We need a field rover with two arms for our planetary geology group. An operator sits far off, drives it up to a rock, looks at it closely with a camera on one arm, and picks it up with the other. The arms have to feel contact, so nobody drives a hand into the ground, and the operator should be able to swing an elbow aside without moving the hand. We'd build two a year. Try to keep bought parts and outside work under 150,000 euros each.

It works on volcanic slopes: loose gravel, ash, some rain. I want 1 m/s up a 20 degree gravel slope, two hours on a charge from our 48 V field chargers, 150 mm stones passing underneath, and a U-turn on a 4.5 m wide track, measured over the wheels. It travels in our trailer, so keep it under 1.4 m wide over the wheels, 1.9 m long without the arms, 2.2 m high with the arms parked, and 370 kg.

Each arm should carry 7 kg at full stretch and take our tools, which have the ISO 9409-1-50-4-M6 face. The picking hand must lift a 5 kg rock, gripped across up to 75 mm, from the ground as far as 0.7 m ahead of the front wheels. It also needs all-round lidar, satellite positioning and a radio link. Students will stand around it, so I want stops on the machine and over the radio. After a stop nothing may move, the arms mustn't sag, and the rock mustn't drop.

---

## What the slope, the rock and the trailer ask for

I work with an estimated 335 kg plus a 5 kg rock.

- **Climb:** 3,335 N × (sin 20° + 0.1 × cos 20° for loose gravel) = 1,454 N. At a 280 mm tyre radius that is 102 Nm a wheel.
- **Shoulder:** 7 kg × 9.81 × 0.868 m from shoulder to flange = 60 Nm. With the arm's own weight I estimate 122 Nm.
- **Wrist:** a 5 kg rock in the pads, 258 mm from the wrist's pitch axis, is 12.7 Nm.
- **Energy:** a mean of 1.5 kW for 2 h is 3.0 kWh.

## Layout: what each choice has to beat

| Choice | Taken | Weighed against | Why that loses |
|---|---|---|---|
| Steering | all four wheels, one electric rack per axle | front wheels only | with 30° on the inner wheel it needs 5.4 m to turn, against 3.7 m |
| Wheel motors | in the chassis, with cardan shafts | in the hubs | each wheel would carry its 6.7 kg motor unsprung, down in the dirt |
| Picking arm | on the front wall, shoulder 682 mm up | on the roof | the shoulder would be 1,441 mm up. With the hand upright the wrist must come down to 277 mm, a drop of 1,164 mm, and the two limbs measure 790 mm |
| Arm axes | seven | six | the elbow can't swing while the hand stays still |
| Joints | one layout in two sizes | seven sizes, each fitted to its load | seven sets of parts at four a year, instead of 20 large and 8 small. This costs some mass toward the wrist |

The looking arm stands on the roof. The front arm leans 22° to the right and down on a mitred wedge, which lowers its shoulder by 82 mm. With the hand upright, its wrist reaches √(790² − 405²) = 678 mm beyond the shoulder. That is 0.81 m ahead of the tyres.

## Fourteen joints from two cartridges

In each cartridge a frameless motor turns a hollow shaft, which drives a strain-wave gear. A strain-gauged hub senses torque, and a crossed-roller bearing carries the output. A power-off brake sits behind the motor. Supply and bus run through the middle.

| Axis | Needs, Nm | Holds / peak, Nm | Gear |
|---|---|---|---|
| J1, J2 | 122 | 135 / 176 | 160:1 |
| J3, J4 | 52 | 94 / 100 | 160:1 |
| J5 | 13 for the rock, plus the tool | 59 / 100 | 100:1 |
| J6, J7 | the same at most | 30 / 38 | 160:1 |

The front arm's first axis lies nearly flat, so J1 can see the same load as J2. Their motor gives 1.25 Nm × 160 × 0.8 = 160 Nm, above the 135 Nm rating. Their brake slips at 1.2 × 160 = 192 Nm, so a stopped arm doesn't sag.

Behind the front arm, a 15 mm plate and two gussets lead its moment into the floor beams, so the 5 mm wall is only clamped.

## A hand that keeps its grip without power

One motor drives two finger sectors through a worm. The worm locks itself, so the rock stays held after a stop. At 14 Nm on both fingers, each pad presses with 7 Nm / 57 mm = 120 N. With friction of 0.5, two pads hold 120 N against the rock's 49 N. The pads open to 85 mm.

## Wheels, springs and steering

Each 450 W gear motor gives 110 Nm without a time limit and 220 Nm at peak, at 35 rpm. The cardan shafts are rated at 250 Nm.

Two equal wishbones guide each wheel through about 32 mm up and 30 mm down. At rest the spring is 17 mm short: 17 × 95 N/mm = 1.6 kN. On a 70 mm lever that carries 0.63 kN at the wheel.

Turning a standing wheel takes about 0.8 × 834 N × 0.13 m = 87 Nm. Straight ahead, the rack's 2.5 kN, shared by two 78 mm steering arms, gives 97 Nm each. At full lock the inner wheel's lever shrinks to 56 mm and the outer's grows to 92 mm, so the pair needs 87 / 0.056 + 87 / 0.092 = 2.5 kN. That is all of the rating; the peak is 4 kN, and its maker must confirm for how long. Each rack hangs on a 12 mm cross member at its own height, so its thrust doesn't bend the floor.

## Making two a year

At this volume and price I allow no injection moulds or press dies. One sand-casting pattern serves 16 arm links a year.

| Pieces | Material | Process, and what it asks |
|---|---|---|
| Joint housings, torque sensors, output flanges | aluminium 7075-T6 | turned; holes drilled in a jig |
| Joint caps, cable tubes | aluminium 6061-T6 | turned |
| Rotor shafts | stainless steel 303 | turned, journals ground |
| Arm links, wrist housings | aluminium A356 | sand-cast round one core; stock left on the seats |
| Tub, noses, walls, hoops | aluminium 5052-H32 | laser-cut, folded or rolled where needed, partly welded |
| Frame, mast | aluminium 6063-T6 | slotted profile, sawn and drilled |
| Roof plate, arm plate, gussets | aluminium 6061-T6 | laser-cut, then drilled |
| Wishbones | mild steel S235 | turned legs, milled apex; ball joint seat bored after welding |
| Knuckles / hubs | aluminium 6061-T6 / steel C45 | milled / turned |
| Rims | aluminium 5052-H32 | two spun halves, welded airtight |
| Shroud, collars, camera housing | PA12 | printed from powder |
| Body cover, arm sleeves | fabric | cut and sewn |

Motors, gears, bearings, brakes, dampers, cardan shafts, steering gears, tyres, batteries, computers, cameras and the lidar are bought.

## Power, stops and loose leads

One 42 Ah pack lies in the tub and a 22 Ah pack hangs on each flank: 48 V × 86 Ah = 4.1 kWh. The roof button, the rear button and the radio stop all open a two-channel relay. It drops two contactors, so every drive is dead and every brake closes, while the computers stay on.

Each link holds a spare turn of lead, so a cartridge can be unplugged outside its seat. The leads of the gripper and of both hand cameras run outside the arms.

## Assembly and service

Cartridges are built and calibrated on the bench, then joined with links from the base outward. The welded tub takes brackets, steering, motors, suspension and packs. Deck, floor, electronics, frame, walls and cover follow, then the mast and the arms. The wheels go on last.

The cover's sides peel off their hook tape. To take the cover off whole, the roof arm, the mast, the outriggers and the rear beacon must come off first. The middle pack comes out downward, so that job needs the rover on stands. It also needs a lifting table under the tray, short enough to leave the screws at both ends free, before they are loosened, or 22 kg of battery can fall on someone.

## Check against the brief

| Target | Verdict |
|---|---|
| Two a year | met: dedicated tools are limited to casting patterns, core boxes, spinning mandrels, sewing forms and drill jigs |
| 150,000 euros | not costed, so quotes must be added up before release; two joint sizes, one pattern for the eight arm links, sawn profile and laser-cut sheet serve it |
| 1 m/s up 20° | not shown: 1.03 m/s leaves 3% for slip, and 102 of 110 Nm needs all four wheels to pull alike. If the uphill pair slips, the other two need up to 204 Nm each, which only the 220 Nm peak covers; slip and motor heat must be worked out before release, or stronger, faster gear motors fitted; to be tested on gravel |
| 2 h at 48 V | 4.1 / 1.5 = 2.7 h at the mean load; to be tested, since a steady 20° climb takes 1.5 kW at the wheels alone; a charge through the 20 A socket takes at least 86 / 20 = 4.3 h, and I still have to ask whether your chargers' voltage suits the packs |
| 150 mm stones | met: 180 mm under the lower ball joints, about 197 mm under the belly at full bump |
| 4.5 m U-turn | 3.7 m by geometry; to be tested |
| 1.4 m wide | met: 1.24 m |
| 1.9 m long | met: 1.66 m, from the ledge to the camera lead at the rear |
| 2.2 m high | met: 1.95 m at the lidar |
| 370 kg | to be weighed: my budget is 300 kg, but the pieces add up to an estimated 335 kg |
| 7 kg at full stretch | to be tested with the arm stretched out, since its own weight is estimated: 122 of 135 Nm with the load at the flange, 132 Nm with it 0.15 m further out; on the tool adapter 128 Nm, and all 135 Nm with it 0.1 m beyond that |
| 5 kg rock, 75 mm, 0.7 m ahead | met: 120 N of friction, 85 mm, 0.81 m |
| Close look at the rock | missed: the roof arm must pass over the front outrigger, so its wrist stays 1.24 m above and 0.77 m short of a rock 0.7 m ahead, and the flange √(1.24² + 0.77²) − 0.08 = 1.4 m away; the camera needs a zoom lens, whose range has to be worked out |
| Tool face | met at the flange, but it lies 46 mm inside the sleeve's guard, so a tool needs a neck or an adapter that long; I must supply one per arm with your face at both ends, which costs the shoulder 6 Nm: 3 for the longer lever and 3 for its own weight, an estimated 0.3 kg |
| Feels contact, free elbow | elbow met: seven axes; every joint has a torque sensor, but the lightest touch it can tell from friction must be worked out, then tested |
| Lidar, positioning, radio | positioning and radio met, with two antennas each; the lidar on the mast looks all round, but the roof arm hides part of its view ahead; a second lidar on the front outrigger, close to the satellite antenna and out of the roof arm's way, must cover that part |
| Stops, no sag, no drop | arms and hand met by layout; the uphill wheels may slip on gravel, so each wheel brake must hold more than 3,335 N × sin 20° × 0.28 m / 2 = 160 Nm, and I have no figure for it yet; to be tested with the wheels lifted, then on a 20° slope; both stop buttons sit at the rear, so the front needs one too, and the rear panel's plain push button must become a latching one |
| Ash and rain | to be tested: lip seals, sleeves, filtered fans, charging socket facing down; the noses' open slots let both into the tub, so its motors, controllers and pack must be sealed types |

Trade-offs, of which the outside leads stay open:

- The steering has only half of full Ackermann, because the rims limit the steering arms. The tyres scrub in tight turns.
- The outside leads can snag. The gripper's wrist loop is 550 mm long, where the worst pose needs about 520 mm. That is enough, and a longer loop would snag more, but the leads need plugs that pull free.
- The roof camera's lead lies loose on the cover, so that it has slack for every pose.

Still to do, and not yet in the model that follows:

1. Holds up release: confirm the wheel brakes and gear motors, the steering gears' time at peak, the chargers' voltage, the lightest touch and the sealing of the units in the tub, add up the cost, add the front stop button, make the rear panel's one latch, give the outside leads plugs that pull free, choose the lens, place the second lidar.
2. Can follow: buy the lifting table before the first middle pack is fitted, since it also goes in from below; make the two tool adapters before delivery.

design.py (build123d, millimetres) builds the pieces and their assembly, and ends with product, the parts list, where each made piece names the folder of its shop programs. Its other words: bodies: what moves as one, the first standing still; joins: how the copies of a body hold; joints: a tree, each at 0 in the pose drawn; stops: copies that meet at the end of a range; loops: pins that close a linkage; couples: gears, screws, belts and cables; rolls: how it runs on the floor; springs: their two ends; cables: drawn only; order: each copy with the way it comes from, and how far; show: about six seconds of the product at work; along: threaded on before the wire is fixed; slings: cloth or cord fast to two bodies; yearly: how many are made in a year; spec: the ratings, loads, sizes and flows of such a product; drives: what moves each axis; tools: tool points with their payload. Part 1 of 6:

FILE: design.py
"""Four-wheel-steered research rover with two seven-axis arms. x runs to the rear, -y is its left side, z is up."""

from collections import defaultdict, namedtuple
from functools import cache
from math import acos, atan2, copysign, cos, degrees, hypot, pi, radians, sin, sqrt, tan

from build123d import *


# ---------------------------------------------------------------- Standards

PITCH = {2.5: 0.45, 3: 0.5, 4: 0.7, 5: 0.8, 6: 1.0, 8: 1.25, 10: 1.5, 12: 1.75, 16: 2.0}  # ISO 261 coarse
TAP_DRILL = {2.5: 2.05, 3: 2.5, 4: 3.3, 5: 4.2, 6: 5.0, 8: 6.8, 10: 8.5, 12: 10.2, 16: 14.0}
CLEARANCE = {2.5: 2.9, 3: 3.4, 4: 4.5, 5: 5.5, 6: 6.6, 8: 9.0, 10: 11.0, 12: 13.0}  # ISO 273 medium
CAP_HEAD = {2.5: (4.5, 2), 3: (5.5, 2.5), 4: (7, 3), 5: (8.5, 4), 6: (10, 5), 8: (13, 6), 10: (16, 8), 12: (18, 10)}  # ISO 4762: head, key
BUTTON_HEAD = {3: (5.7, 2), 4: (7.6, 2.5), 5: (9.5, 3), 6: (10.5, 4), 8: (14, 5)}  # ISO 7380: head, key
SUNK_HEAD = 2.24  # ISO 10642: head over thread diameter
NUT = {6: (10, 5.2), 8: (13, 6.8), 12: (18, 10.8), 16: (24, 14.8)}  # ISO 4032: across flats, height
LOCK_NUT = {12: 14.4, 16: 19.6}  # ISO 7040: height over the nylon ring
CLINCH = {3: (4.2, 6.3, 1.5), 4: (5.4, 7.9, 2), 5: (6.4, 8.7, 2)}  # self-clinching nuts: hole, body, height
WASHER_M16 = (17, 30, 3)  # ISO 7089
WASHER_M8 = (8.4, 16, 1.6)
PRESS = 0.03  # interference on a diameter
GLUE = 0.05  # bond gap on a diameter
LEAD = 0.5  # lead-in chamfer
EDGE_BREAK = 0.3  # on the cut edges that a hand meets; it is cut, but not drawn
DOWEL_FIT, DOWEL_SLOT = 0.02, 1  # play on a pair of dowels; the second one's hole is a slot, so much longer than wide, that points at the first
X, Y, Z = Vector(1, 0, 0), Vector(0, 1, 0), Vector(0, 0, 1)
SIDES = (-1, 1)
LOW = (Align.CENTER, Align.CENTER, Align.MIN)
RED, BLACK, GREY, BLUE = "red rubber", "black rubber", "grey rubber", "#2f6fb5 rubber"


BASE_H, LINK_L, FOREARM_L, FLANGE_L = 110, 200, 190, 78  # base to J1, each half of a limb, J5 to J6, J6 to the flange
ROLL_RANGE, PITCH_RANGE = 170, 120
ROOF_POSE = (0, -36, 0, -116, 0, 116, 0)
FRONT_POSE = (22, 36, -54, 90, -60, 90, 75)
LINK_R, LINK_WALL, LINK_GAP, CAST_STOCK = 58, 3.5, 0.5, 2
BASE_R, BASE_FLANGE, BASE_BOLT_R, BASE_DOWEL, DOWEL_DEPTH = 75, 14, 66, 8, 12  # a base is bedded on face sealant, two dowels locate it, and its four screws are tightened to 22 N m
TOOL_PILOT_R, TOOL_BOLT_R, TOOL_DOWEL = 15.75, 25, 6  # ISO 9409-1-50-4-M6
WRIST_R, WRIST_PAD, WRIST_PAD_R, WRIST_BACK = 47, 40, 34, 34
# Necks: x along the link, half width, lowest and highest point toward the pod
LINK_NECK = ((27, 58, -58, 58), (45, 56.5, -56, 59), (65, 53, -51, 62), (88, 48, -37, 67), (112, 44, -9, 73), (135, 42, 17, 77), (158, 39, 28, 77), (185, 32, 33, 74))
FOREARM_NECK = ((27, 58, -58, 58), (42, 56, -53, 62), (62, 51, -36, 74), (85, 43, -2, 90), (108, 38, 31, 103), (130, 35, 56, 110), (152, 32, 70, 112), (178, 25, 75, 110))
LINK_POD = (LINK_R, 0, 30, 49, 84, 22)  # radius, joint plane, top of the band, radius at the top, top, rounding
FOREARM_POD = (WRIST_R, 55, 73, 42, 120, 16)

# A joint cartridge about z; z = 0 is the plane between its two links, and the output lies toward +z. Radii and heights.
Cartridge = namedtuple("Cartridge", "name seat depth screw screw_z ring_in ring_out land spline_r spline_h cup_r cup_top boss_r boss_top flange_top "
                       "stator_r stator_h rotor_r back_r tie_r tie_m ties ball bore_r tube_r tail_r boss_m boss_bolt_r rim_m rim_screws rim_bolt_r dowel wire")
LARGE = Cartridge("Large", seat=52, depth=25, screw=5, screw_z=19, ring_in=40, ring_out=48, land=42, spline_r=42.5, spline_h=10, cup_r=31, cup_top=12, boss_r=20, boss_top=17, flange_top=25,
                  stator_r=34.5, stator_h=24, rotor_r=21, back_r=44, tie_r=38.5, tie_m=4, ties=12, ball=(12.5, 18.5, 7), bore_r=10, tube_r=8.5, tail_r=11.5, boss_m=6, boss_bolt_r=15,
                  rim_m=5, rim_screws=8, rim_bolt_r=36.25, dowel=4, wire=1.8)
SMALL = Cartridge("Small", seat=42, depth=15, screw=4, screw_z=10, ring_in=30, ring_out=38, land=31.5, spline_r=31, spline_h=5, cup_r=21.5, cup_top=0.5, boss_r=14, boss_top=3, flange_top=15,
                  stator_r=25, stator_h=14, rotor_r=15, back_r=33, tie_r=28, tie_m=3, ties=6, ball=(8.5, 13, 5), bore_r=6.75, tube_r=5, tail_r=7.5, boss_m=4, boss_bolt_r=10.5,
                  rim_m=3, rim_screws=4, rim_bolt_r=26.25, dowel=3, wire=1.3)
RING_Z, RING_H, RING_NIP = -2, 8, 0.02  # crossed-roller bearing; the flange's foot is faced to the measured inner ring, and nips it
CLAMP_PITCH, CLAMP_RELIEF, CLAMP_PINS, CLAMP_PIN, SEAL_W = 1, 1.5, 6, 1.6, 3  # M98 x 1 or M78 x 1, tightened to 80 N m: 5 kN on the outer ring
SPLINE_TOP, NOSE_TOP, SENSOR_WEB, BOSS_PILOT, SHORT_STACK = -6, 10.5, 4, 1.5, 8
# A brake slips at 192 N m of a large joint and 48 of a small one. By friction alone the ties carry 310 and 63, the boss screws 270 and 88; the flange has two dowels.
RIM_START, BOSS_SCREWS, SHAFT_FLAT, DOWEL_L, DOWEL_IN = 22.5, 8, 0.6, 10, 6.5
CAP_H, CAP_PILOT, CAP_RECESS_R, TUBE_WALL, TAIL_L, TAIL_BEARING_W = 6.5, 1.5, 22, 1.25, 4.5, 4
SHIM_T, SHIM_W, SHIM_PLAY, END_PLAY = 0.25, 1.5, 0.5, 0.03  # a shim behind the rotor's rear bearing is picked to the measured stack, and leaves 0.01 to 0.06 of end play
LEAD_AT, LEAD_WAY, END_TURNS = -37.5, 9, 5  # the open slot by which the leads of motor, thermistor and brake pass the brake, the cap and the board
NONIUS_R, NONIUS_READ_R, MOTOR_TRACK, SENSOR_H, NONIUS_GAP = 15, 11.25, (18.5, 21.5), 0.9, 0.4  # the two encoders' tracks, and the chips that read them
# The commutation chip reads in its own plane, so it lies 2 outside the track's middle: there the radial and the tangential field are alike, 55 to 70 mT,
# and the electrical angle is true within 5 degrees. The ring's rim stands out of the cap, 1.6 from the chip.
MOTOR_READ_R, MOTOR_GAP = sum(MOTOR_TRACK) / 2 + 2, 1.6
BOARD_R, BOARD_BORE_R, BOARD_T, BOARD_LIFT, BOARD_BOLT_R, BOARD_BOLT_START = 32, 6, 1.6, 3, 28, 17
BOARD_SPACER = (2.7, 5)  # bore and outside
HEAT_PAD_R, HEAT_PAD_T, HEAT_PAD_ARC = CAP_RECESS_R + 1, 3.5, (35, 196)  # a soft pad under the bridges, their driver and the controller leads their heat into the cap
# On the drive board, whose y is turned over: each level socket's mouth, the way it faces, and its height; then the holes that the lead to the next joint is soldered in
SOCKETS = {"supply": ((-13, 22), 180, 5.2), "motor": ((23, 3), 90, 5.2), "bus": ((-20, 10.5), 180, 2.9), "gauges": ((8.5, 4), 180, 2.9), "brake": ((15, 14), 0, 2.9)}
PIGTAILS, PIGTAIL_PITCH, PIGTAIL_HOLE = {"supply": (5.5, 22), "bus": (10.5, 26)}, 6, 2.15
ARM_LEADS = {"supply": (2.4, -1.5), "bus": (2, 2)}  # a flat twin of 1.5 mm2 FEP wire, and a twisted pair: thickness, and how far each lies aside
COUPLING = (6.5, 24)  # J6's supply pigtail ends in a round plug that passes its 7.5 tube; a tail leads on to J7's socket, and carries 4 A
SERVICE_LOOP = 22  # one turn of that radius in each link lets a cartridge be plugged 130 mm out of its seat, and takes the joint's twist
WRIST_LOOP_X, WRIST_LOOP_R = -25, 27  # the wrist's turn lies across its room; with it 260 of lead are free, where 150 let J7 out that far
# Each axis: cartridge, motor, gear ratio, continuous and peak N m, degrees a second; the gears pass 80%. The three motors take 8.4, 7 and 3.9 A for the first and 11, 11.6 and 5 A for the second.
# With 7 kg at full stretch the shoulder holds 122 N m and the elbow 52.
ARM_AXES = ((LARGE, "70x18", 160, 135, 176, 110), (LARGE, "70x18", 160, 135, 176, 110), (LARGE, "70x10", 160, 94, 100, 128), (LARGE, "70x10", 160, 94, 100, 128),
            (LARGE, "70x10", 100, 59, 100, 204), (SMALL, "50x08", 160, 30, 38, 184), (SMALL, "50x08", 160, 30, 38, 184))

# Sleeves: one slack tube runs unbroken over each pitch joint, and is tied on both its links. All round it is long enough for the joint's whole range either way,
# and what a pose leaves over lies in gathers. It is sewn from two cuffs and from panels, which are shaped over a form with those gathers
CLOTH, CUFF_T, WEBBING_T, BAND_T, BAND_W, GUARD_END, SLEEVE_SLACK = 0.5, 1.0, 1.0, 1.5, 10, 124, 1.04
CUFF_R = LINK_R + BAND_T + 0.2
CUFF_LAP, CUFF_PLAY, STRING_L = 9, 0.6, 75  # over a roll joint a cuff is sewn to one tube, and the next turns inside it
# Rows from a cuff to the bend: outer seam (along the limb, across), inner seam (along, across), height. At a SEAM row, parallel to the cuff's rim, a seam runs round the tube
SEAM = None
SHOULDER_ROWS = ((158, 72, 158, 66, 77), (116, 73, 122, 64, 86), (76, 86, 88, 66, 96), (32, 104, 56, 72, 103))
ROOF_ELBOW_ROWS = ((168, 76, 170, 68, 76), (144, 79, 155, 71, 85), (SEAM, 81, 141, 74, 94), (12, 82, 134, 77, 105))
FRONT_ELBOW_ROWS = ((162, 78, 164, 74, 78), (SEAM, 79, 134, 77, 88), (72, 82, 108, 78, 98), (0, 84, 90, 79, 104))
ROOF_FOREARM_ROWS = ((162, 74, 164, 67, 80), (142, 76, 148, 67, 99), (121, 78, 132, 65, 113), (SEAM, 80, 116, 63, 125), (10, 85, 110, 63, 139))
ROOF_HAND_ROWS = ((80, 72, 111, 59.8, 96), (40, 84, 109, 60.6, 132), (-16, 88, 107, 62.4, 140))
FRONT_FOREARM_ROWS = ((152, 76, 153, 72, 84), (SEAM, 78, 124, 72, 110), (62, 80, 98, 70, 132), (-6, 82, 80, 68, 137))
FRONT_HAND_ROWS = ((84, 72, 98, 63, 94), (40, 80, 86, 65, 130), (-12, 82, 76, 67, 137))

# ---------------------------------------------------------------- Sizes: tools

TOOL_R, ADAPTER_H, ADAPTER_FLOOR, TOOL_BORE_R, TOOL_SCREW_R = 37.5, 50, 6, 30.5, 34  # the tool turns 4 clear of the sleeve's guard, band and cuff
GRIPPER_BASE_H, GRIPPER_LID, GRIPPER_TOP = 32, 6, 149
# The linkage of the +y finger when open, (y, z): the two pivots, and knee and tip pin from the driving pivot
DRIVER_PIVOT, FOLLOWER_PIVOT, KNEE, TIP_PIN = Vector(30.6, 54.9), Vector(12.7, 61.4), Vector(31.5, -3.8), Vector(37.6, 43.3)
FINGER_SHUT, FINGER_POSE, OPENING = 45.8, 42, 85
# A spring holds each knee on its stop, so the pads close parallel; a rock that meets the followers first opens the knees, and the tips wrap round it
KNEE_GIVE, DRIVER_W, SPRING_HOOK, STOP_AT, SECTOR_T, SECTOR_ARC = 20, 12, 15, 12, 8, (124, 190)
KNEE_STOP = KNEE - KNEE.normalized() * STOP_AT + Z.cross(KNEE.normalized()) * (DRIVER_W / 2 + 2)
SPRING_PINS = (KNEE.normalized() * SPRING_HOOK, TIP_PIN + (KNEE - TIP_PIN).normalized() * SPRING_HOOK)
TIP_T, FINGER_LINK_T, CHEEK_T, FINGER_PLAY, PIN, SECTOR_SQUARE, SECTOR_JOURNAL = 12, 5, 6, 0.2, 4, 7, 5
PAD_W, PAD_T, PAD_L, PAD_SCREWS = 22, 6.5, 37, (122, 140)
WORM_R, WORM_Z, WORM_RATIO, PALM_CAMERA_Z = 7, (42, 64), 45, 72
PALM_LEAD_D, PALM_LEAD_Z, CHEEK_TOP, CHEEK_NOTCH = 3, PALM_CAMERA_Z + 4.5, 79, (5.5, 4.2)  # the camera's lead leaves by a notch in the cheek, of that radius and depth
LEAD_Z, LEAD_HOLE = 12, 6  # the gripper's lead leaves its base toward the elbow
LEAD_RING, LEAD_BOX = (44, 16, 26), (14, 68, 2, 30)  # the collar on that base: radius and two heights; its box round the lead: half width, reach and two heights
CAMERA_L, CAMERA_W, CAMERA_H, CAMERA_FRONT, CAMERA_WALL = 150, 84, 62, 90, 3
BEZEL_CATCH = -70  # two hooks, pressed in through the housing's sides to free the camera

# ---------------------------------------------------------------- Sizes: running gear

TYRE_R, TYRE_W, KNOB_H, KNOB_ROWS, BEAD_R, RIM_W, RIM_T = 280, 258, 14, 24, 127, 203, 3  # 22 x 11 tyre on a 10 x 8 rim
VALVE_HOLE, VALVE_Z = 11.5, 50  # ETRTO snap-in valve TR 412
BEAD_GRIP = 2.6  # the beads are stretched onto their seats
BEAD_TAPER, HUMP = 5, 1.4  # the standard ATV seat, with a hump that keeps the bead on at 0.35 bar
SIDEWALL_RIB = (195, 126.5, 3)  # a moulded ring: its radius, its distance from the middle plane, and its rounding
AXLE_X, PIVOT_Y, WISHBONE_L, DROOP, TRAVEL = 440, 200, 187, 16, 10
KINGPIN_Y, SHAFT_Z = PIVOT_Y + WISHBONE_L * cos(radians(DROOP)), TYRE_R + WISHBONE_L * sin(radians(DROOP))
BALL_Z, STUD_NECK, EAR_T, STEER_ARM_T, STEER_ARM_W = 80, 20, 16, 16, 34
# The steering arm reaches as far into the rim as there is room, for Ackermann: the outer wheel stands at 23 degrees when the inner stands at 30.
# That is half the way from parallel, which crabbing needs, to one turning centre
TIE_X, TIE_Y, TIE_Z, TIE_ROD_L = 78, 54, STEER_ARM_T / 2 + STUD_NECK, 220
RACK_X, RACK_Y, RACK_Z = AXLE_X + TIE_X, KINGPIN_Y + TIE_Y - TIE_ROD_L * cos(radians(DROOP)), TYRE_R + TIE_Z + TIE_ROD_L * sin(radians(DROOP))
RACK_STROKE, RACK_BAR, RACK_HALF, RACK_SOCKET, RACK_END_W, RACK_CHEEK, RACK_PIN = 35, 22, 146, 30, 30, 13, 8
RACK_FACE, RACK_SCREW, RACK_DOWEL_Y, RACK_DOWEL_IN = 37, (60, 28), 40, 10  # the steering gear's flange, outboard of the rack
RACK_SHIFT = {-1: 10, 1: 0}
Stud = namedtuple("Stud", "m ball neck collar")
KINGPIN_STUD, TIE_STUD = Stud(12, 13.5, 7, 8), Stud(12, 13, 6.5, 10)  # thread and radii; against a rock the rack's 2.5 kN bends either with 175 MPa, and its 4 kN with 265 to 280
KINGPIN_TAPER, KINGPIN_PITCH, KINGPIN_NUT_H = 8, 1.5, 10  # a 1:8 seat to ISO 7803, drawn in by its nut with 30 N m
LEG_D, LEG_SPREAD, LEG_ANGLE, LEG_START, LEG_TAPER, LEG_END, APEX_T, APEX_R, SOCKET_R = 25, 45, 12, 34, 120, 163, 20, 24, 19
ROD_END_W, ROD_END_R, BALL_R, TIE_ROD_D, DAMPER_BAR = 24, 16, 11, 18, (45, 20, 35)
LEG_M, TIE_M = 16, 12  # the rod ends' shanks; the one beside a damper bears 32 N m at rest and 58 at full bump
DAMPER_X, DAMPER_AT = LEG_SPREAD + ROD_END_W, 95  # the dampers lie behind the links
DAMPER_L = hypot(DAMPER_AT * cos(radians(DROOP)), 2 * BALL_Z + DAMPER_AT * sin(radians(DROOP)))
DAMPER_EXTENDED, PISTON_R, PISTON_Z = 219, 10, (122, 130)  # the piston lands on the rod's guide and ends the droop, before the cardan shaft reaches the upper kingpin
SPRING_SEAT, SPRING_L, SPRING_D, SPRING_WIRE, EYE_SLEEVE_R = 42, 120, 46, 8, 8
BRACKET_H, BRACKET_BASE, BRACKET_SCREW_X, LUG_T = 28, 12, 18, 14
# The lower bracket's screws and dowels stand above its pivot, clear of the floor's weld. The spring's 172 N m at full bump is 1.7 kN on each screw, and the dowels keep it from slipping
LOWER_SCREW_X, LOWER_DOWEL_X, LOWER_RISE, LOWER_RIM, LOWER_DOWEL_IN = 52, 26, 14, 11, 14
KNUCKLE_FACE, KNUCKLE_BACK, KNUCKLE_HALF, EAR_R, EAR_TIP, STEER_ARM_R = 68, 34, 40, 17, -33, 14
WHEEL_BEARING, CLIP_GROOVE = (15, 27.5, 38, 64), 2.15  # 30 x 55 x 26: radii, and its faces from the kingpin; DIN 472
HUB_R, HUB_BACK, HUB_FACE, HUB_PILOT_R, HUB_END, WHEEL_BOLT_R, HUB_HEX = 66, 72, 82, 26, 92, 55, 20  # 4 x M10 on 110
TYRE_AT = 108  # the tyre's middle plane from the kingpin
YOKE_IN, YOKE_OUT, YOKE_R, YOKE_BASE, TRUNNION_R = 19, 26, 12, 28, 7
MOTOR_R, MOTOR_L, MOTOR_PILOT_R, MOTOR_BOLT_R, MOTOR_SHAFT_R, MOTOR_NOSE = 62, 150, 35, 50, 22, 3

# ---------------------------------------------------------------- Sizes: chassis

TUB_Y, TUB_T, TUB_BOTTOM, TUB_TOP, TUB_FLOOR_X, NOSE_T, LID_T = 165, 6, 234, 461, 590, 2, 4
TUB_FLOOR = TUB_BOTTOM + NOSE_T + TUB_T
NOSE = ((560, TUB_BOTTOM), (596, TUB_BOTTOM), (652, 308), (652, 388), (614, TUB_TOP + NOSE_T), (578, TUB_TOP + NOSE_T))  # its outer face, (x, z)
NOSE_HOLE = (-70, 14)  # in its upper slope: how far aside, and across
STRAP_T, STRAP_W, STRAP_X, RAIL_BOLT_X, NOSE_SCREW_X, NOSE_SCREW_Y = 12, 60, (-575, -255, 255, 575), (-560, -240, 240, 560), (575, 590), 60
SIDE_PACK, MID_PACK, TRACTION_BOX, TRACTION_X = (216, 168, 222), (430, 280, 190), (60, 220, 150), 325
TRAY_T, TRAY_X, TRAY_SCREW = 4, 250, (235, (-120, 0, 120))  # with the rover on stands the middle pack drops out on its tray; controllers and motors lift out when body and lid are off
BULKHEAD_X, BULKHEAD_SIDE, BULKHEAD_BAR = 364, 45, 24  # between each damper's lug and its wishbone, it carries the springs' thrust from side to side
# Each steering gear hangs on a cross member at rack height, which takes the thrust in its own plane and leads it to the floor and the end strap: 70 MPa at 2.5 kN, 110 at 4
CROSS_T, CROSS_H, CROSS_LEG, CROSS_GAP = 12, 86, 30, 10
TRAY_TOP = TUB_FLOOR - TUB_T
CRADLE_T, CRADLE_FLANGE, CRADLE_H, CRADLE_SCREW_Z, SKID_T = 2, 34, 206, (270, 410), 4  # the pack stands on the skid

# ---------------------------------------------------------------- Sizes: body

CELL, BIG_CELL = 30, 40  # slotted profiles, slot 8
DECK_Y, DECK_Z, LEDGE_X, LEDGE_PLATE_Y, BUMPER_Y = 120, TUB_TOP + LID_T, -722, 137, 244
LEDGE_PLATE_T, LEDGE_END_T = 3, 8  # behind the white plate a thicker one hangs the ledge's three bars on the deck rails
CORNER, CORNER_T, CORNER_Y = 28, 4, DECK_Y + CELL  # a bought bracket beside each deck rail's end bolts: its legs, and the place of its screw in the lid
FRONT_X, FRONT_T, REAR_X, REAR_T = -500, 5, 722, 4  # the walls' inner faces
BEAM_Z, BEAM_X, FRONT_BEAM_X, SIDE_RAIL_Y, SIDE_RAIL_X = 629, (-110, 70, 630), FRONT_X + CELL, 460, (-658, 749)
FLOOR_T = 3
SLOT_WASHER = (28, 5)  # square, so that it bears on a profile's corners and not on the slot's lips; its bolt is tightened to 16 N m, 10 kN
FLOOR_Z = BEAM_Z + CELL / 2 + FLOOR_T
POST_X = (FRONT_BEAM_X - CELL / 2, *BEAM_X)
LONGERON_Y, LONGERON_Z, WALL_BOLT_Y, ROOF_BEAM_X, SPINE_Y = 312, 1034, 302, (BEAM_X[0], BEAM_X[2]), 56  # the frame under the cover
ROOF_PLATE_X, ROOF_PLATE_Y, ROOF_PLATE_T = (-145, 850), 75, 12
COLLAR_PAD = (12, 418, 100)  # the roof plate is wider under the collar: two x and a y
SPINE_Z = LONGERON_Z + CELL + BIG_CELL
ROOF_Z = SPINE_Z + CELL / 2 + ROOF_PLATE_T
HOOP_T, COVER_T, HEM_Z, COVER_LAP = 2, 0.5, 646, 12
HEM_STRIP_X, HEM_FIN, END_CAP_T = (-440, 676), 20, 4  # the strip holds the cover's hem down
ARCH_TOP = ROOF_Z + HOOP_T
ARCH_HALF = (105, (1200, 10), 4, (125, 66), 4, (900, 9))  # from the crown out: flats, and (radius, angle) of its curves
COVER_FRONT, COVER_REAR, COVER_RAKE, HOOD_X, SEAM_Z = -560, SIDE_RAIL_X[1], 0.24, 680, (652, 1072)
WALL_FOOT = ((152, DECK_Z), (222, 530), (282, 586, 60), (444, 602))
REAR_FOOT = ((BUMPER_Y, DECK_Z), (BUMPER_Y, 525), (300, 598, 60), (444, 610))
LAMP_Y, LAMP_Z, LAMP_SCREW, AERIAL_WAY, AERIAL_HOLE = 256, 985, (28, 20), (256, 1030), 22
ROOF_ARM_X, FRONT_ARM_AT, WEDGE_L, WEDGE_ANGLE, WEDGE_CLOCK = 115, Vector(FRONT_X - FRONT_T, 270, 764), 62, 22, 36  # the front arm leans to the right and down
WEDGE_BORE_R, WEDGE_SCREWS, WEDGE_DOWELS = 40, ((44, 40), (44, -40), (-44, 40), (-44, -40)), ((0, 58), (0, -58))
ARM_PLATE_Y, ARM_PLATE_TOP, ARM_PLATE_T, GUSSET_Y, GUSSET_T, GUSSET_SCREW_Z = (142, 398), 870, 15, (160, 380), 12, (680, 840)
SHROUD_R, SHROUD_MOUTH_R, SHROUD_END, SHELL = 90, 71, 108, 3
SHROUD_SCREW_R, SHROUD_SCREWS, SHROUD_FLOOR, SHROUD_WELL_R = 84.5, (-55, 0, 55), 3.5, 4.25  # into the wall, on the side that the arm leans away from
COLLAR_R, COLLAR_L, COLLAR_W, COLLAR_H, COLLAR_SCREW_X = 88, 287, 132, 100, (120, 265)
MAST_X, MAST_TOP, MAST_FOOT, LIDAR_R, LIDAR_H, LIDAR_MOUNT_H, LIDAR_SCREW_R = 551, 1856, (46, 110, 3), 51.5, 72, 25, 40
LIDAR_WAY, AERIAL_RISER, ROOF_HOLE = (MAST_X + 14, -31), (MAST_X + 45, 31), 13
BEACON_X, BEACON_H, BEACON_SCREW_R = (-85, 735), 75, 47
OUTRIGGER_X, OUTRIGGER_Y, RISER_H, ANTENNA_Y, ANTENNA_FOOT_H = (-528, 826), (-66, 426), 20, 371, 80
OUTRIGGER_Z = ARCH_TOP + COVER_T + RISER_H + CELL / 2
RISER_Y, RISER_SCREW_Y, OUTRIGGER_BOLTS = (-45, 75), (-25, 40), ((-15, 22), (15, 58))
STOP_SCREW, RECEIVER_SCREW, FOOT_T = (CELL / 2, 26), (CELL / 2, 105), 5  # two on a diagonal, into slot nuts
STOP_Y, RECEIVER_Y, STUB_Y, STUB_SCREW_Y, STUB_TOP, ROD_SADDLE_Z, ROD_TOP = -30, 190, 150, 32, 185, (50, 160), 700
PANEL_T, SIDE_PANEL_Y, SIDE_PANEL_Z, MID_PANEL_Y, MID_PANEL_Z = 2, (143, 315), (640, 1020), 138, (535, 1035)
DISPLAY_Z, DISPLAY, BUTTON_D = 960, (108, 78), 22  # 22 mm pilot devices, IEC 60947-5-1
BUTTONS = ((-46, 780, "Green button"), (-40, 845, "Key switch"), (-40, 890, "Green button"), (0, 890, "Red button"), (40, 890, "Green button"),
           (40, 845, "Amber button"), (46, 780, "Green button"))
ISOLATOR_Z, ISOLATOR, ISOLATOR_PEG, ISOLATOR_STUD = 780, (58, 70, 55), 17, 16  # the main switch; its body
# Units on the floor: length, width, height, x, y
ELECTRONICS = {"Arm controller": (300, 190, 260, ((330, -165), (330, 165))), "Computer": (220, 160, 85, ((-300, -340), (-300, -150))), "Network switch": (130, 90, 40, ((-300, 30),)),
               "Radio": (130, 90, 40, ((-290, 240),)), "Inertial unit": (55, 45, 25, ((-20, 0),)), "Converter": (110, 190, 55, ((-20, 200),)),
               "Fuse block": (110, 90, 55, ((-20, -130),)), "Contactor": (66, 60, 70, ((200, -370), (330, -370))), "Safety relay": (110, 45, 100, ((480, -370),)),
               "Interface box": (70, 50, 25, ((-300, 115),))}
UNIT_EAR, FAN, FAN_SCREW, FAN_AT = 10, 120, 52.5, ((270, 0), (410, 0))  # over the lid, where no tyre throws dirt
POWER_BOARD, POWER_BOARD_HOLE, POWER_BOARD_AT, STANDOFF_H = (130, 90), (60, 40), (-20, -290), 10
CHARGE_AT = (680, -190)  # the charging socket opens downward, out of the rain
WALL_LOOP = 40  # one turn of that radius in the gripper's leads, before the front wall, gives the shoulder its range
PACK_LOOP = 45  # one turn of that radius in the middle pack's leads lets it down far enough to pull its plugs
FLOOR_WAYS, LID_WAYS, GROMMET_D = ((-20, -55), (140, 0), (-400, 60)), ((-325, 0), (140, 0), (325, 0)), 36

# ---------------------------------------------------------------- Features

Bore = namedtuple("Bore", "at along d depth tap tap_depth sink reamed", defaults=(0, 0, 0, False))


def plain(at, along, d, depth, sink=0):
    return Bore(Vector(at), Vector(along), d, depth, sink=sink)


def clear(at, along, m, depth, sunk=False):
    """A clearance hole for an M screw, countersunk for ISO 10642 if asked."""
    return plain(at, along, CLEARANCE[m], depth, SUNK_HEAD * m if sunk else 0)


def tapped(at, along, m, depth):
    """A thread of that depth; the drill runs three pitches on."""
    return Bore(Vector(at), Vector(along), TAP_DRILL[m], depth + 3 * PITCH[m], m, depth)


def reamed(at, along, d, depth):
    return Bore(Vector(at), Vector(along), d, depth, reamed=True)


def drill(bores):
    """Cuts the holes into the part that is being built. Threads stand at their major diameter."""
    tools = []
    for b in bores:
        mouth = (b.tap or b.d) / 2
        wall = [(b.sink / 2, -0.01), (b.sink / 2, 0), (mouth, b.sink / 2 - mouth)] if b.sink else [(mouth, -0.01)]
        if b.tap:
            wall += [(mouth, b.tap_depth), (b.d / 2, b.tap_depth)]
        profile = [(0, -0.01), *wall, (b.d / 2, b.depth), (0, b.depth + 0.3 * b.d)]
        tools.append(Plane(b.at, z_dir=b.along) * Solid.revolve(half_section(profile), 360, Axis.Z))
    add(tools, mode=Mode.SUBTRACT)


def dowel_slot(first, second):
    """The plan of the second dowel's slot: it clocks the piece about the first, and lets their distance stray."""
    way = second.at - first.at
    with BuildSketch() as slot, Locations((second.at.X, second.at.Y)):
        SlotOverall(second.d + DOWEL_SLOT, second.d, rotation=degrees(atan2(way.Y, way.X)))
    return slot.face()


def threads(bores):
    """The tapped holes of a piece, as its data sheet lists them."""
    return [{"male": False, "d": b.tap, "pitch": PITCH[b.tap], "from": list(b.at), "to": list(b.at + b.along * b.tap_depth)} for b in bores if b.tap]


def male_thread(m, start, end):
    return {"male": True, "d": m, "pitch": PITCH[m], "from": list(start), "to": list(end)}


def chamfered(points):
    """A polygon in which a third number chamfers that corner."""
    out = []
    for k, p in enumerate(points):
        here = Vector(*p[:2])
        near = [here + (Vector(*q[:2]) - here).normalized() * p[2] for q in (points[k - 1], points[(k + 1) % len(points)])] if len(p) > 2 else [here]
        out += [(round(v.X, 4), round(v.Y, 4)) for v in near]
    return out


def half_section(points):
    """The (radius, z) outline of a round piece, ready to revolve about z."""
    return Face(Wire.make_polygon([(r, 0, z) for r, z in chamfered(points)]))


def outline(points, plane=Plane.XY):
    """A flat face through points; a third number rounds that corner."""
    edges, ends = [], []
    for k, p in enumerate(points):
        here = Vector(*p[:2])
        if len(p) < 3:
            ends.append((here, here))
            continue
        a, b = ((Vector(*q[:2]) - here).normalized() for q in (points[k - 1], points[(k + 1) % len(points)]))
        half = radians(a.get_angle(b)) / 2
        ends.append((here + a * (p[2] / tan(half)), here + b * (p[2] / tan(half))))
        edges.append(Edge.make_three_point_arc(ends[-1][0], here + (a + b).normalized() * (p[2] / sin(half) - p[2]), ends[-1][1]))
    edges += [Edge.make_line(a[1], b[0]) for a, b in zip(ends, ends[1:] + ends[:1]) if (a[1] - b[0]).length > 1e-6]
    face = Face(Wire(edges))
    return plane * (face if face.normal_at().Z > 0 else -face)


Path = namedtuple("Path", "start heading moves")  # moves: the length of a flat, or (radius, angle) of a bend, positive to the left


def corner_path(points):
    """The path through points, bent at the radius that each inner point gives."""
    spots = [Vector(*p[:2]) for p in points]
    headings = [degrees(atan2((b - a).Y, (b - a).X)) for a, b in zip(spots, spots[1:])]
    turns = [(b - a + 180) % 360 - 180 for a, b in zip(headings, headings[1:])]
    setbacks = [0, *(p[2] * tan(radians(abs(turn)) / 2) for p, turn in zip(points[1:], turns)), 0]
    moves = []
    for k, (a, b) in enumerate(zip(spots, spots[1:])):
        moves += [(b - a).length - setbacks[k] - setbacks[k + 1], *[(p[2], turn) for p, turn in zip(points[k + 1:], turns[k:k + 1])]]
    return Path(spots[0], headings[0], moves)


def walk(path, offset=0.0):
    """Start, middle, end and last heading of each flat and bend, at an offset to the left."""
    here, heading, legs = path.start + polar(offset, path.heading + 90), path.heading, []
    for move in path.moves:
        if isinstance(move, tuple):
            r = copysign(move[0], move[1]) - offset
            middle, end = (here + polar(r, heading + 90) - polar(r, heading + 90 + move[1] * f) for f in (0.5, 1))
            heading += move[1]
        else:
            middle, end = None, here + polar(move, heading)
        legs.append((here, middle, end, heading))
        here = end
    return legs


def path_edges(path, offset):
    return [Edge.make_line(a, b) if middle is None else Edge.make_three_point_arc(a, middle, b) for a, middle, b, _ in walk(path, offset)]


def strip(path, right, left):
    """The section of a bent sheet that lies between two offsets from a path."""
    a, b = path_edges(path, right), path_edges(path, left)
    return Face(Wire([*a, Edge.make_line(a[-1] @ 1, b[-1] @ 1), *b, Edge.make_line(b[0] @ 0, a[0] @ 0)]))


def sleeve_profile(inner, outer, z0, z1, edge=0.3):
    return [(inner, z0, edge), (outer, z0, edge), (outer, z1, edge), (inner, z1, edge)]


def polar(r, angle, z=0.0):
    return Vector(r * cos(radians(angle)), r * sin(radians(angle)), z)


def around(count, first=0.0):
    return [first + k * 360 / count for k in range(count)]


def block(x0, x1, y0, y1, z0, z1, mode=Mode.ADD):
    """A box between those planes, in the part that is being built."""
    with Locations(((x0 + x1) / 2, (y0 + y1) / 2, (z0 + z1) / 2)):
        Box(abs(x1 - x0), abs(y1 - y0), abs(z1 - z0), mode=mode)


def rod(at, along, r, length, mode=Mode.ADD):
    """A cylinder from a point along a direction, in the part that is being built."""
    with Locations(Plane(at, z_dir=along)):
        Cylinder(r, length, align=LOW, mode=mode)


def lead_in(at, along, r):
    """Chamfers the mouth of a bore, in the part that is being built."""
    with Locations(Plane(at, z_dir=along)):
        Cone(r + LEAD, r - LEAD, 2 * LEAD, align=LOW, mode=Mode.SUBTRACT)


def make_round(profile, bores=()):
    """A turned piece: its section revolved about z, then drilled."""
    with BuildPart() as part:
        revolve(half_section(profile), Axis.Z)
        if bores:
            drill(bores)
    return part.part


def make_ring(inner, outer, z0, z1, edge=0.3):
    return make_round(sleeve_profile(inner, outer, z0, z1, edge))


# ---------------------------------------------------------------- Standard fasteners: class 10.9, cap screws 12.9; every metal thread without a lock nut takes thread locker


def make_screw(head, m, length):
    """ISO 4762 cap, ISO 7380 button or ISO 10642 countersunk screw."""
    if head == "Cap":
        (d, key), top = CAP_HEAD[m], m
        crown = [(m / 2, 0), (d / 2, 0), (d / 2, top, 0.1 * m)]
    elif head == "Button":
        (d, key), top = BUTTON_HEAD[m], 0.55 * m
        crown = [(m / 2, 0), (d / 2, 0), (d / 2, 0.15 * top), (0.42 * d, 0.55 * top), (0.64 * key, top)]
    else:
        d, key, top = SUNK_HEAD * m, BUTTON_HEAD[m][1], 0
        crown = [(m / 2, (m - d) / 2), (d / 2, 0)]
    with BuildPart() as part:
        revolve(half_section([(0, -length), (m / 2, -length, min(0.12 * m, 0.6)), *crown, (0, top)]), Axis.Z)
        with BuildSketch(Plane.XY.offset(top)):
            RegularPolygon(key / 2, 6, major_radius=False)
        extrude(amount=-0.42 * m, mode=Mode.SUBTRACT)
    return part.part


def make_nut(m, height=None):
    with BuildPart() as part:
        with BuildSketch():
            RegularPolygon(NUT[m][0] / 2, 6, major_radius=False)
            Circle(m / 2, mode=Mode.SUBTRACT)
        extrude(amount=height or NUT[m][1])
    return part.part


def make_lock_nut(m):
    with BuildPart() as part:
        add(make_nut(m))
        add(make_round([(m / 2, NUT[m][1]), (0.47 * NUT[m][0], NUT[m][1]), (0.4 * NUT[m][0], LOCK_NUT[m]), (m / 2, LOCK_NUT[m])]))
    return part.part


def make_clinch_nut(m):
    hole, body, height = CLINCH[m]
    return make_round([(m / 2, -0.9), (hole / 2, -0.9), (hole / 2, 0), (body / 2, 0), (body / 2, height), (m / 2, height)])


def make_washer(bore, outside, thickness):
    return make_ring(bore / 2, outside / 2, 0, thickness, 0.1)


def make_dowel(d, length):
    return make_round([(0, 0), (d / 2, 0, 0.1 * d), (d / 2, length, 0.1 * d), (0, length)])


# ---------------------------------------------------------------- Pieces: joint cartridges

Levels = namedtuple("Levels", "spline web stator disc brake back cap board sensor")


def levels(c):
    """Heights in a cartridge: the rear faces of circular spline, web, stator, brake disc, brake, housing and cap, the board's underside, and the sensor's top."""
    spline = SPLINE_TOP - c.spline_h
    web = spline - 1 - c.ball[2]
    stator = web - 1 - c.stator_h
    brake = stator - 2 - c.ball[2]
    return Levels(spline, web, stator, stator - 1.7, brake, brake - CAP_PILOT, brake - CAP_H, brake - CAP_H - BOARD_LIFT, c.boss_top + SENSOR_WEB)


def radial(r, z):
    """Points and inward directions of the four screws that hold a cartridge in a link."""
    return [(polar(r, a, z), polar(-1, a)) for a in around(4, 45)]


def clamp_thread(c, male):
    """The fine thread of the ring that clamps the output bearing."""
    foot = RING_Z + RING_H + (0 if male else 0.5)
    return {"male": male, "d": 2 * c.ring_out + 2, "pitch": CLAMP_PITCH, "from": [0, 0, NOSE_TOP], "to": [0, 0, foot]}


def housing_relief(c):
    """Radius and the two heights of the thread's relief."""
    end = clamp_thread(c, False)["to"][2]
    return c.ring_out + 1.1, end - CLAMP_RELIEF, end


def housing_profile(c, thread_r):
    z, ball, seat, relief = levels(c), c.ball[1] - 0.005, c.ring_out - 0.005, housing_relief(c)[1]
    return [(c.stator_r, z.back, LEAD), (c.back_r, z.back, LEAD), (c.back_r, -c.depth), (c.seat - 0.05, -c.depth, LEAD), (c.seat - 0.05, -1), (c.seat - 1, 0), (c.seat - 1, NOSE_TOP, LEAD),
            (c.ring_out + 1.1, NOSE_TOP), (thread_r, NOSE_TOP - (c.ring_out + 1.1 - thread_r)), (thread_r, relief - 0.3 + thread_r - seat), (seat, relief - 0.3), (seat, RING_Z), (c.ring_out - 2.5, RING_Z),
            (c.ring_out - 2.5, SPLINE_TOP), (c.spline_r, SPLINE_TOP, LEAD), (c.spline_r, z.spline), (ball - 1.5, z.spline), (ball - 1.5, z.spline - 1), (ball, z.spline - 1), (ball, z.web, LEAD),
            (c.stator_r - 1.5, z.web), (c.stator_r - 1.5, z.web - 1), (c.stator_r, z.web - 1)]


def tie_spots(c, z):
    """The lead way lies midway between two of them."""
    return [polar(c.tie_r, a, z) for a in around(c.ties, LEAD_AT + 180 / c.ties)]


def housing_bores(c):
    z = levels(c)
    ties = [clear(at, Z, c.tie_m, z.spline - z.back + 0.5) for at in tie_spots(c, z.back)]
    return ties + [tapped(at, way, c.screw, 1.5 * c.screw) for at, way in radial(c.seat, -c.screw_z)]


def lead_way(inner, angle=LEAD_AT):
    """The plan of the lead way: a slot that runs outward from that radius."""
    with BuildSketch() as slot, Locations(Rot(0, 0, angle) * Pos(inner + 15, 0)):
        SlotOverall(30, LEAD_WAY)
    return slot.face()


def housing_way(c):
    """Where the lead way starts, clear of the wall, and the height it rises to: beside the end turns of the shortest stator."""
    return c.stator_r - 6, levels(c).stator + END_TURNS + SHORT_STACK * (c is LARGE)


def make_housing(c):
    (r, z0, z1), (inner, top) = housing_relief(c), housing_way(c)
    with BuildPart() as part:
        revolve(half_section(housing_profile(c, c.ring_out + 1)), Axis.Z)
        rod((0, 0, z0), Z, r, z1 - z0, Mode.SUBTRACT)
        extrude(Pos(0, 0, top) * lead_way(inner), top - levels(c).back, -Z, mode=Mode.SUBTRACT)
        drill(housing_bores(c))
    return part.part


def clamp_ring_profile(c):
    inner, outer, foot = c.land + SEAL_W, c.ring_out + 1, RING_Z + RING_H
    return [(inner, foot, 0.3), (outer, foot, 0.6), (outer, NOSE_TOP), (inner, NOSE_TOP)]


def clamp_ring_bores(c):
    """For a pin spanner."""
    return [plain(polar((c.land + SEAL_W + c.ring_out + 0.4) / 2, a, NOSE_TOP), -Z, CLAMP_PIN, 3) for a in around(CLAMP_PINS)]


def shim_seat(c):
    return levels(c).brake - END_PLAY - SHIM_T


def make_shim(c):
    """It touches the bearing's outer ring only, and lies clear of the seat's round corner."""
    outside = 2 * (c.ball[1] - SHIM_PLAY)
    return make_spacer(outside - 2 * SHIM_W, outside, SHIM_T)


def cap_profile(c):
    z, ball = levels(c), c.ball[1] - 0.005
    return [(CAP_RECESS_R, z.cap, LEAD), (c.back_r, z.cap, LEAD), (c.back_r, z.back), (c.stator_r - 0.02, z.back), (c.stator_r - 0.02, z.brake, 0.3), (ball + 2.5, z.brake),
            (ball + 2.5, z.stator - 2.2, 0.3), (ball, z.stator - 2.2, LEAD), (ball, shim_seat(c)), (ball - 1.5, shim_seat(c)), (ball - 1.5, z.brake - 1), (CAP_RECESS_R, z.brake - 1)]


BOARD_BOLTS = around(3, LEAD_AT - BOARD_BOLT_START)


def cap_bores(c):
    z = levels(c)
    return [clear(at, Z, c.tie_m, CAP_H, sunk=True) for at in tie_spots(c, z.cap)] + [tapped(polar(BOARD_BOLT_R, a, z.cap), Z, 2.5, CAP_H + 1) for a in BOARD_BOLTS]


def make_cap(c):
    with BuildPart() as part:
        revolve(half_section(cap_profile(c)), Axis.Z)
        extrude(Pos(0, 0, levels(c).cap) * lead_way(c.stator_r + 0.5), CAP_H, Z, mode=Mode.SUBTRACT)
        drill(cap_bores(c))
    return part.part


def rotor_seat(c):
    return c.ball[0] + 2


def journal(c):
    return c.ball[0] + 0.005  # ground to k5


def shaft_profile(c, stock=0.0):
    z, r = levels(c), journal(c) + stock
    tail, seat = z.brake - TAIL_L, c.tail_r - 0.003
    return [(c.bore_r, tail + TAIL_BEARING_W), (seat, tail + TAIL_BEARING_W), (seat, tail, 0.3), (r, tail, 0.3), (r, z.stator - 2), (rotor_seat(c), z.stator - 2, 0.3), (rotor_seat(c), z.web, 0.3),
            (r, z.web), (r, SPLINE_TOP, LEAD), (c.bore_r, SPLINE_TOP)]


def shaft_flats(c):
    """The flats that drive the wave generator and the brake disc: distance from the axis, and two heights."""
    z = levels(c)
    return (c.ball[0] - SHAFT_FLAT, z.spline + 0.2, SPLINE_TOP + 4), (rotor_seat(c) - SHAFT_FLAT, z.stator - 6, z.stator + 2.2)


def make_rotor_shaft(c):
    with BuildPart() as part:
        revolve(half_section(shaft_profile(c)), Axis.Z)
        for x, z0, z1 in shaft_flats(c):
            block(x, x + 2, -10, 10, z0, z1, Mode.SUBTRACT)
    return part.part


def make_d_bored(profile, r, flat):
    """A bought hub whose bore fits a shaft of that radius with a flat, leaving the gap for retaining compound."""
    with BuildPart() as part:
        revolve(half_section(profile), Axis.Z)
        with BuildSketch():
            Circle(r + GLUE / 2)
            split(bisect_by=Plane.YZ.offset(flat + GLUE / 2), keep=Keep.BOTTOM)
        extrude(amount=100, both=True, mode=Mode.SUBTRACT)
    return part.part


def sensor_profile(c):
    """The torque sensor: a cup over the flexspline, whose boss it centres in an H7 recess; its web is drilled to eight spokes."""
    top, foot, spokes = levels(c).sensor, RING_Z - 2.5, c.boss_top - BOSS_PILOT
    return [(c.cup_r + 1.5, foot, LEAD), (c.ring_in + 2.5, foot, 0.3), (c.ring_in + 2.5, RING_Z), (c.ring_in + 0.005, RING_Z), (c.ring_in + 0.005, top, LEAD),
            (c.tube_r, top, 0.3), (c.tube_r, c.boss_top), (c.boss_r + 0.01, c.boss_top), (c.boss_r + 0.01, spokes, 0.3), (c.cup_r + 1.5, spokes)]


def window_r(c):
    return (c.cup_r + c.boss_r + 1) / 2


def rim_spots(c, z):
    """The screws and the two dowels that hold the output flange on the sensor."""
    return [[polar(c.rim_bolt_r, a, z) for a in angles] for angles in (around(c.rim_screws, RIM_START), around(2, 90))]


def sensor_bores(c):
    top, window = levels(c).sensor, c.cup_r - c.boss_r - 1.5
    boss = [clear(polar(c.boss_bolt_r, a, top), -Z, c.boss_m, SENSOR_WEB + 0.5) for a in around(BOSS_SCREWS)]
    windows = [plain(polar(window_r(c), a, top), -Z, window, SENSOR_WEB + BOSS_PILOT + 0.5) for a in around(BOSS_SCREWS, RIM_START)]
    rim, dowels = rim_spots(c, top)
    return boss + windows + [tapped(at, -Z, c.rim_m, 10 if c is LARGE else 12.5) for at in rim] + [reamed(at, -Z, c.dowel, DOWEL_IN + 1.5) for at in dowels]


def flange_profile(c):
    top, seat, foot = levels(c).sensor, c.ring_in + 0.03, RING_Z + RING_H - RING_NIP
    if c is SMALL:  # ISO 9409-1-50-4-M6 tool flange
        return [(seat, foot, 0.3), (c.land, foot), (c.land, c.flange_top, LEAD), (TOOL_PILOT_R, c.flange_top, LEAD), (TOOL_PILOT_R, top + 2.5), (c.cup_r, top + 2.5), (c.cup_r, top), (seat, top)]
    return [(seat, foot, LEAD), (c.land, foot, 0.3), (c.land, NOSE_TOP + 1), (c.seat - 0.05, NOSE_TOP + 1, LEAD), (c.seat - 0.05, c.flange_top, LEAD),
            (c.cup_r - 2, c.flange_top, LEAD), (c.cup_r - 2, top), (seat, top)]


def flange_lip(c):
    return c.flange_top - levels(c).sensor


def flange_locators(c):
    return [reamed(at, -Z, c.dowel + DOWEL_FIT, flange_lip(c) + 1) for at in rim_spots(c, c.flange_top)[1]]


def flange_bores(c):
    lip = flange_lip(c)
    bores = [clear(at, -Z, c.rim_m, lip + 0.5, sunk=True) for at in rim_spots(c, c.flange_top)[0]]
    if c is SMALL:
        return bores + flange_locators(c) + [tapped(polar(TOOL_BOLT_R, a, c.flange_top), -Z, 6, lip + 2) for a in around(4, 45)] + [reamed(polar(TOOL_BOLT_R, 0, c.flange_top), -Z, TOOL_DOWEL, lip + 1)]
    return bores + [tapped(at, way, c.screw, 1.5 * c.screw) for at, way in radial(c.seat, c.screw_z)]


def make_large_flange():
    with BuildPart() as part:
        revolve(half_section(flange_profile(LARGE)), Axis.Z)
        drill(flange_bores(LARGE) + flange_locators(LARGE)[:1])
        extrude(dowel_slot(*flange_locators(LARGE)), LARGE.flange_top, Z, mode=Mode.SUBTRACT)
    return part.part


def nonius_face(c):
    return levels(c).board + SENSOR_H + NONIUS_GAP


def tube_profile(c):
    """It is bonded in the sensor, and its tail in a ball bearing inside the rotor shaft."""
    top, inner, outer = levels(c).sensor, c.tube_r - TUBE_WALL, c.tube_r - GLUE / 2
    return [(inner, nonius_face(c), 0.3), (outer, nonius_face(c), 0.3), (outer, top), (c.tube_r + 1.2, top), (c.tube_r + 1.2, top + 1.5, 0.3), (inner, top + 1.5, LEAD)]


def spline_bores(c):
    return [tapped(at, Z, c.tie_m, c.spline_h + 1) for at in tie_spots(c, levels(c).spline)]


def make_circular_spline(c):
    return make_round(sleeve_profile(c.cup_r + 0.2, c.spline_r - 0.01, levels(c).spline, SPLINE_TOP), spline_bores(c))


def flexspline_bores(c):
    return [tapped(polar(c.boss_bolt_r, a, c.boss_top), -Z, c.boss_m, 2 * c.boss_m + 1) for a in around(BOSS_SCREWS)]

def make_flexspline(c):
    mouth, under = levels(c).spline + 0.5, c.boss_top - 2 * c.boss_m
    return make_round([(c.cup_r - 0.8, mouth), (c.cup_r, mouth), (c.cup_r, c.cup_top), (c.boss_r, c.cup_top), (c.boss_r, c.boss_top), (c.tube_r + 0.5, c.boss_top), (c.tube_r + 0.5, under),
                       (c.boss_r, under), (c.boss_r, c.cup_top - 0.8), (c.cup_r - 0.8, c.cup_top - 0.8)], flexspline_bores(c))


def make_wave_generator(c):
    return make_d_bored(sleeve_profile(1, c.cup_r - 1, levels(c).spline + 0.7, SPLINE_TOP), journal(c), shaft_flats(c)[0][0])


def make_stator(c, shorter=0):
    z = levels(c)
    return make_ring(c.rotor_r + 0.6, c.stator_r - GLUE / 2, z.stator + shorter, z.web - 1, LEAD)


def make_rotor(c, shorter=0):
    z = levels(c)
    return make_ring(rotor_seat(c) + GLUE / 2, c.rotor_r, z.stator + shorter + 2, z.web - 3)


def make_brake_disc(c):
    z = levels(c)
    profile = [(1, z.disc), (c.stator_r - 3, z.disc), (c.stator_r - 3, z.stator - 0.5), (c.rotor_r - 1, z.stator - 0.5), (c.rotor_r - 1, z.stator + 2), (1, z.stator + 2)]
    return make_d_bored(profile, rotor_seat(c), shaft_flats(c)[1][0])


def make_brake(c):
    z = levels(c)
    return make_ring(c.ball[1] + 3, c.stator_r - GLUE / 2, z.brake, z.disc - 0.2)


def make_ball_race(size, outer):
    """One ring of a thin ball bearing of those two radii and that width."""
    bore, outside, width = size
    split = bore + 0.32 * (outside - bore)
    return make_ring(split + 0.05, outside, 0, width) if outer else make_ring(bore, split, 0, width)


def make_tail_race(c, outer):
    return make_ball_race((c.tube_r, c.tail_r, TAIL_BEARING_W), outer)


def make_roller_race(c, outer):
    split = (c.ring_in + c.ring_out) / 2
    return make_ring(*((split + 0.05, c.ring_out) if outer else (c.ring_in, split - 0.05)), RING_Z, RING_Z + RING_H, LEAD)


def make_lip_seal(c):
    z0, seat = NOSE_TOP - 3, c.land + SEAL_W
    return make_round([(c.land, z0), (c.land + 1.2, z0 + 1.8), (seat - 1, z0 + 1.8), (seat - 1, z0), (seat + 0.02, z0), (seat + 0.02, NOSE_TOP), (c.land + 1, NOSE_TOP), (c.land, z0 + 0.8)])


def make_gauge_ring(c):
    top = c.boss_top - BOSS_PILOT
    return make_round([(c.boss_r + 1, top - 0.5), (c.cup_r, top - 0.5), (c.cup_r, top), (c.boss_r + 1, top)])


def make_motor_encoder(c):
    """A steel cup whose rim carries as many poles as the motor: it gives the electrical angle at rest, and its inner wall shields the output's ring."""
    z, (inner, outer) = levels(c), MOTOR_TRACK
    tail, bore, face = z.brake - TAIL_L, journal(c) + GLUE / 2, z.board + SENSOR_H + MOTOR_GAP
    return make_round([(bore, tail, 0.2), (inner - 1, tail), (inner - 1, face), (outer, face, 0.2), (outer, z.brake - 1.5, 0.2), (bore, z.brake - 1.5, 0.2)])


def make_output_encoder(c):
    """Two nonius tracks of 1.28 mm poles; their field dies out within 2 mm."""
    return make_ring(c.tube_r, NONIUS_R, nonius_face(c), nonius_face(c) + 3, 0.2)


def make_drive_board():
    with BuildPart() as part:
        with BuildSketch():
            Circle(BOARD_R)
            Circle(BOARD_BORE_R, mode=Mode.SUBTRACT)
            with Locations(*(polar(BOARD_BOLT_R, -a) for a in BOARD_BOLTS)):
                Circle(1.35, mode=Mode.SUBTRACT)
            with Locations(PIGTAILS["supply"]), GridLocations(0, PIGTAIL_PITCH, 1, 2):
                Circle(PIGTAIL_HOLE / 2, mode=Mode.SUBTRACT)
            add(lead_way(SMALL.stator_r + 0.5, -LEAD_AT), mode=Mode.SUBTRACT)
        extrude(amount=BOARD_T)
    return part.part


def make_thermal_pad():
    """z = 0 is the cap's back. Two of the board's spacers locate it, and the board squeezes it to their height."""
    with BuildPart() as part:
        with BuildSketch():
            add(fan_shape(BOARD_R, *HEAT_PAD_ARC))
            Circle(HEAT_PAD_R, mode=Mode.SUBTRACT)
            with Locations(*(polar(BOARD_BOLT_R, a) for a in BOARD_BOLTS[1:])):
                Circle(BOARD_SPACER[1] / 2, mode=Mode.SUBTRACT)
        extrude(amount=-HEAT_PAD_T)
    return part.part


# ---------------------------------------------------------------- Pieces: arm castings

ROUND_END = Plane((0, 0, 0), x_dir=Y, z_dir=X)  # a link's socket for its roll joint; z runs into the link


def neck(rows, wall=0.0):
    """The flowing part of a link, from its round end to its pod; with a wall, the room in it."""
    wires = []
    for k, (x, half, low, high) in enumerate(rows):
        a, b = rows[max(k - 1, 0)], rows[min(k + 1, len(rows) - 1)]
        half, low, high = (v + sign * wall * hypot(1, (b[i] - a[i]) / (b[0] - a[0])) for i, v, sign in ((1, half, -1), (2, low, 1), (3, high, -1)))
        points = [Vector(x, half * sin(radians(t)), (high + low) / 2 - (high - low) / 2 * cos(radians(t))) for t in around(16)]
        wires.append(Wire([Edge.make_spline(points, periodic=True, parameters=list(range(17)))]))
    return Solid.make_loft(wires)


def pod_section(pod, c, wall=0.0):
    """The dome that takes a pitch joint; with a wall, the room in it as it is cored."""
    r, plane, band, crown, top, rounding = pod
    if not wall:
        return outline([(0, plane + LINK_GAP), (r, plane + LINK_GAP), (r, band), (crown, top - 1.5, rounding), (0, top)], Plane.XZ)
    core = c.seat - CAST_STOCK
    return outline([(0, plane - 1), (core, plane - 1), (core, plane + c.depth + 2), (r - wall - 0.5, band + 4), (crown - wall, top - wall - 1.5, rounding - wall), (0, top - wall)], Plane.XZ)


def link_skin(rows, length, pod, c):
    with BuildPart() as part:
        add(neck(rows))
        rod((LINK_GAP, 0, 0), X, LINK_R + 0.1, rows[0][0] + 0.5)
        add(Pos(length, 0, 0) * Solid.revolve(pod_section(pod, c), 360, Axis.Z))
    return part.part


def link_room(rows, length, pod, c):
    with BuildPart() as part:
        add(neck(rows, LINK_WALL))
        rod((-1, 0, 0), X, LARGE.seat - CAST_STOCK, rows[0][0] + 2)
        add(Pos(length, 0, 0) * Solid.revolve(pod_section(pod, c, LINK_WALL), 360, Axis.Z))
    return part.part


def socket(plane, c):
    """Bores the H7 seat of a cartridge; the plane is the joint's, and its z runs into the link."""
    room = half_section([(0, -1), (c.seat + LEAD, -1), (c.seat + LEAD, LINK_GAP), (c.seat, LINK_GAP + LEAD), (c.seat, c.depth), (0, c.depth)])
    add(plane * Solid.revolve(room, 360, Axis.Z), mode=Mode.SUBTRACT)


def socket_bores(plane, c, r, sunk=True):
    turn = Location(plane)
    return [clear(plane.from_local_coords(at), direction(turn, way), c.screw, r - c.seat + 0.5, sunk) for at, way in radial(r + 0.1, c.screw_z)]


def pod_plane(length, pod):
    return Plane((length, 0, pod[1]))


def link_bores(length, pod, c):
    return socket_bores(ROUND_END, LARGE, LINK_R) + socket_bores(pod_plane(length, pod), c, pod[0])


LIMB, FOREARM = (LINK_NECK, LINK_L, LINK_POD, LARGE), (FOREARM_NECK, FOREARM_L, FOREARM_POD, SMALL)


def make_link(rows, length, pod, c):
    with BuildPart() as part:
        add(link_skin(rows, length, pod, c))
        add(link_room(rows, length, pod, c), mode=Mode.SUBTRACT)
        socket(ROUND_END, LARGE)
        socket(pod_plane(length, pod), c)
        drill(link_bores(length, pod, c))
    return part.part


WRIST_MOUTH = Plane((FLANGE_L - SMALL.flange_top, 0, 0), x_dir=Y, z_dir=-X)
WRIST_FLOOR, SPIGOT_H, CABLE_WAY, KEY_WAY, KEY_WALL = WRIST_PAD - 6, 3, 12, 12, 4


def wrist_skin():
    nose, body = WRIST_MOUTH.origin.X, SMALL.back_r + 1.5 + LINK_WALL
    with BuildPart() as part:
        revolve(outline([(-WRIST_BACK - 5.5, 0), (nose - LINK_GAP, 0), (nose - LINK_GAP, WRIST_R), (nose - 18, WRIST_R), (nose - 27, body), (-WRIST_BACK - 4, body, 20)]), Axis.X)
        Cylinder(WRIST_PAD_R, 2 * WRIST_PAD)
    return part.part


def wrist_room():
    nose, body = WRIST_MOUTH.origin.X, SMALL.back_r + 1.5
    with BuildPart() as part:
        revolve(outline([(-WRIST_BACK - 1.5, 0), (nose + 1, 0), (nose + 1, SMALL.seat - CAST_STOCK), (nose - 19, SMALL.seat - CAST_STOCK), (nose - 28, body), (-WRIST_BACK, body, 16)]), Axis.X)
        rod((0, 0, KEY_WALL - WRIST_PAD), Z, WRIST_PAD_R - LINK_WALL, WRIST_PAD - KEY_WALL + WRIST_FLOOR - 1.6)
    return part.part


def guard_screws(r, z):
    return [(polar(r, a, z), polar(-1, a)) for a in around(2)]
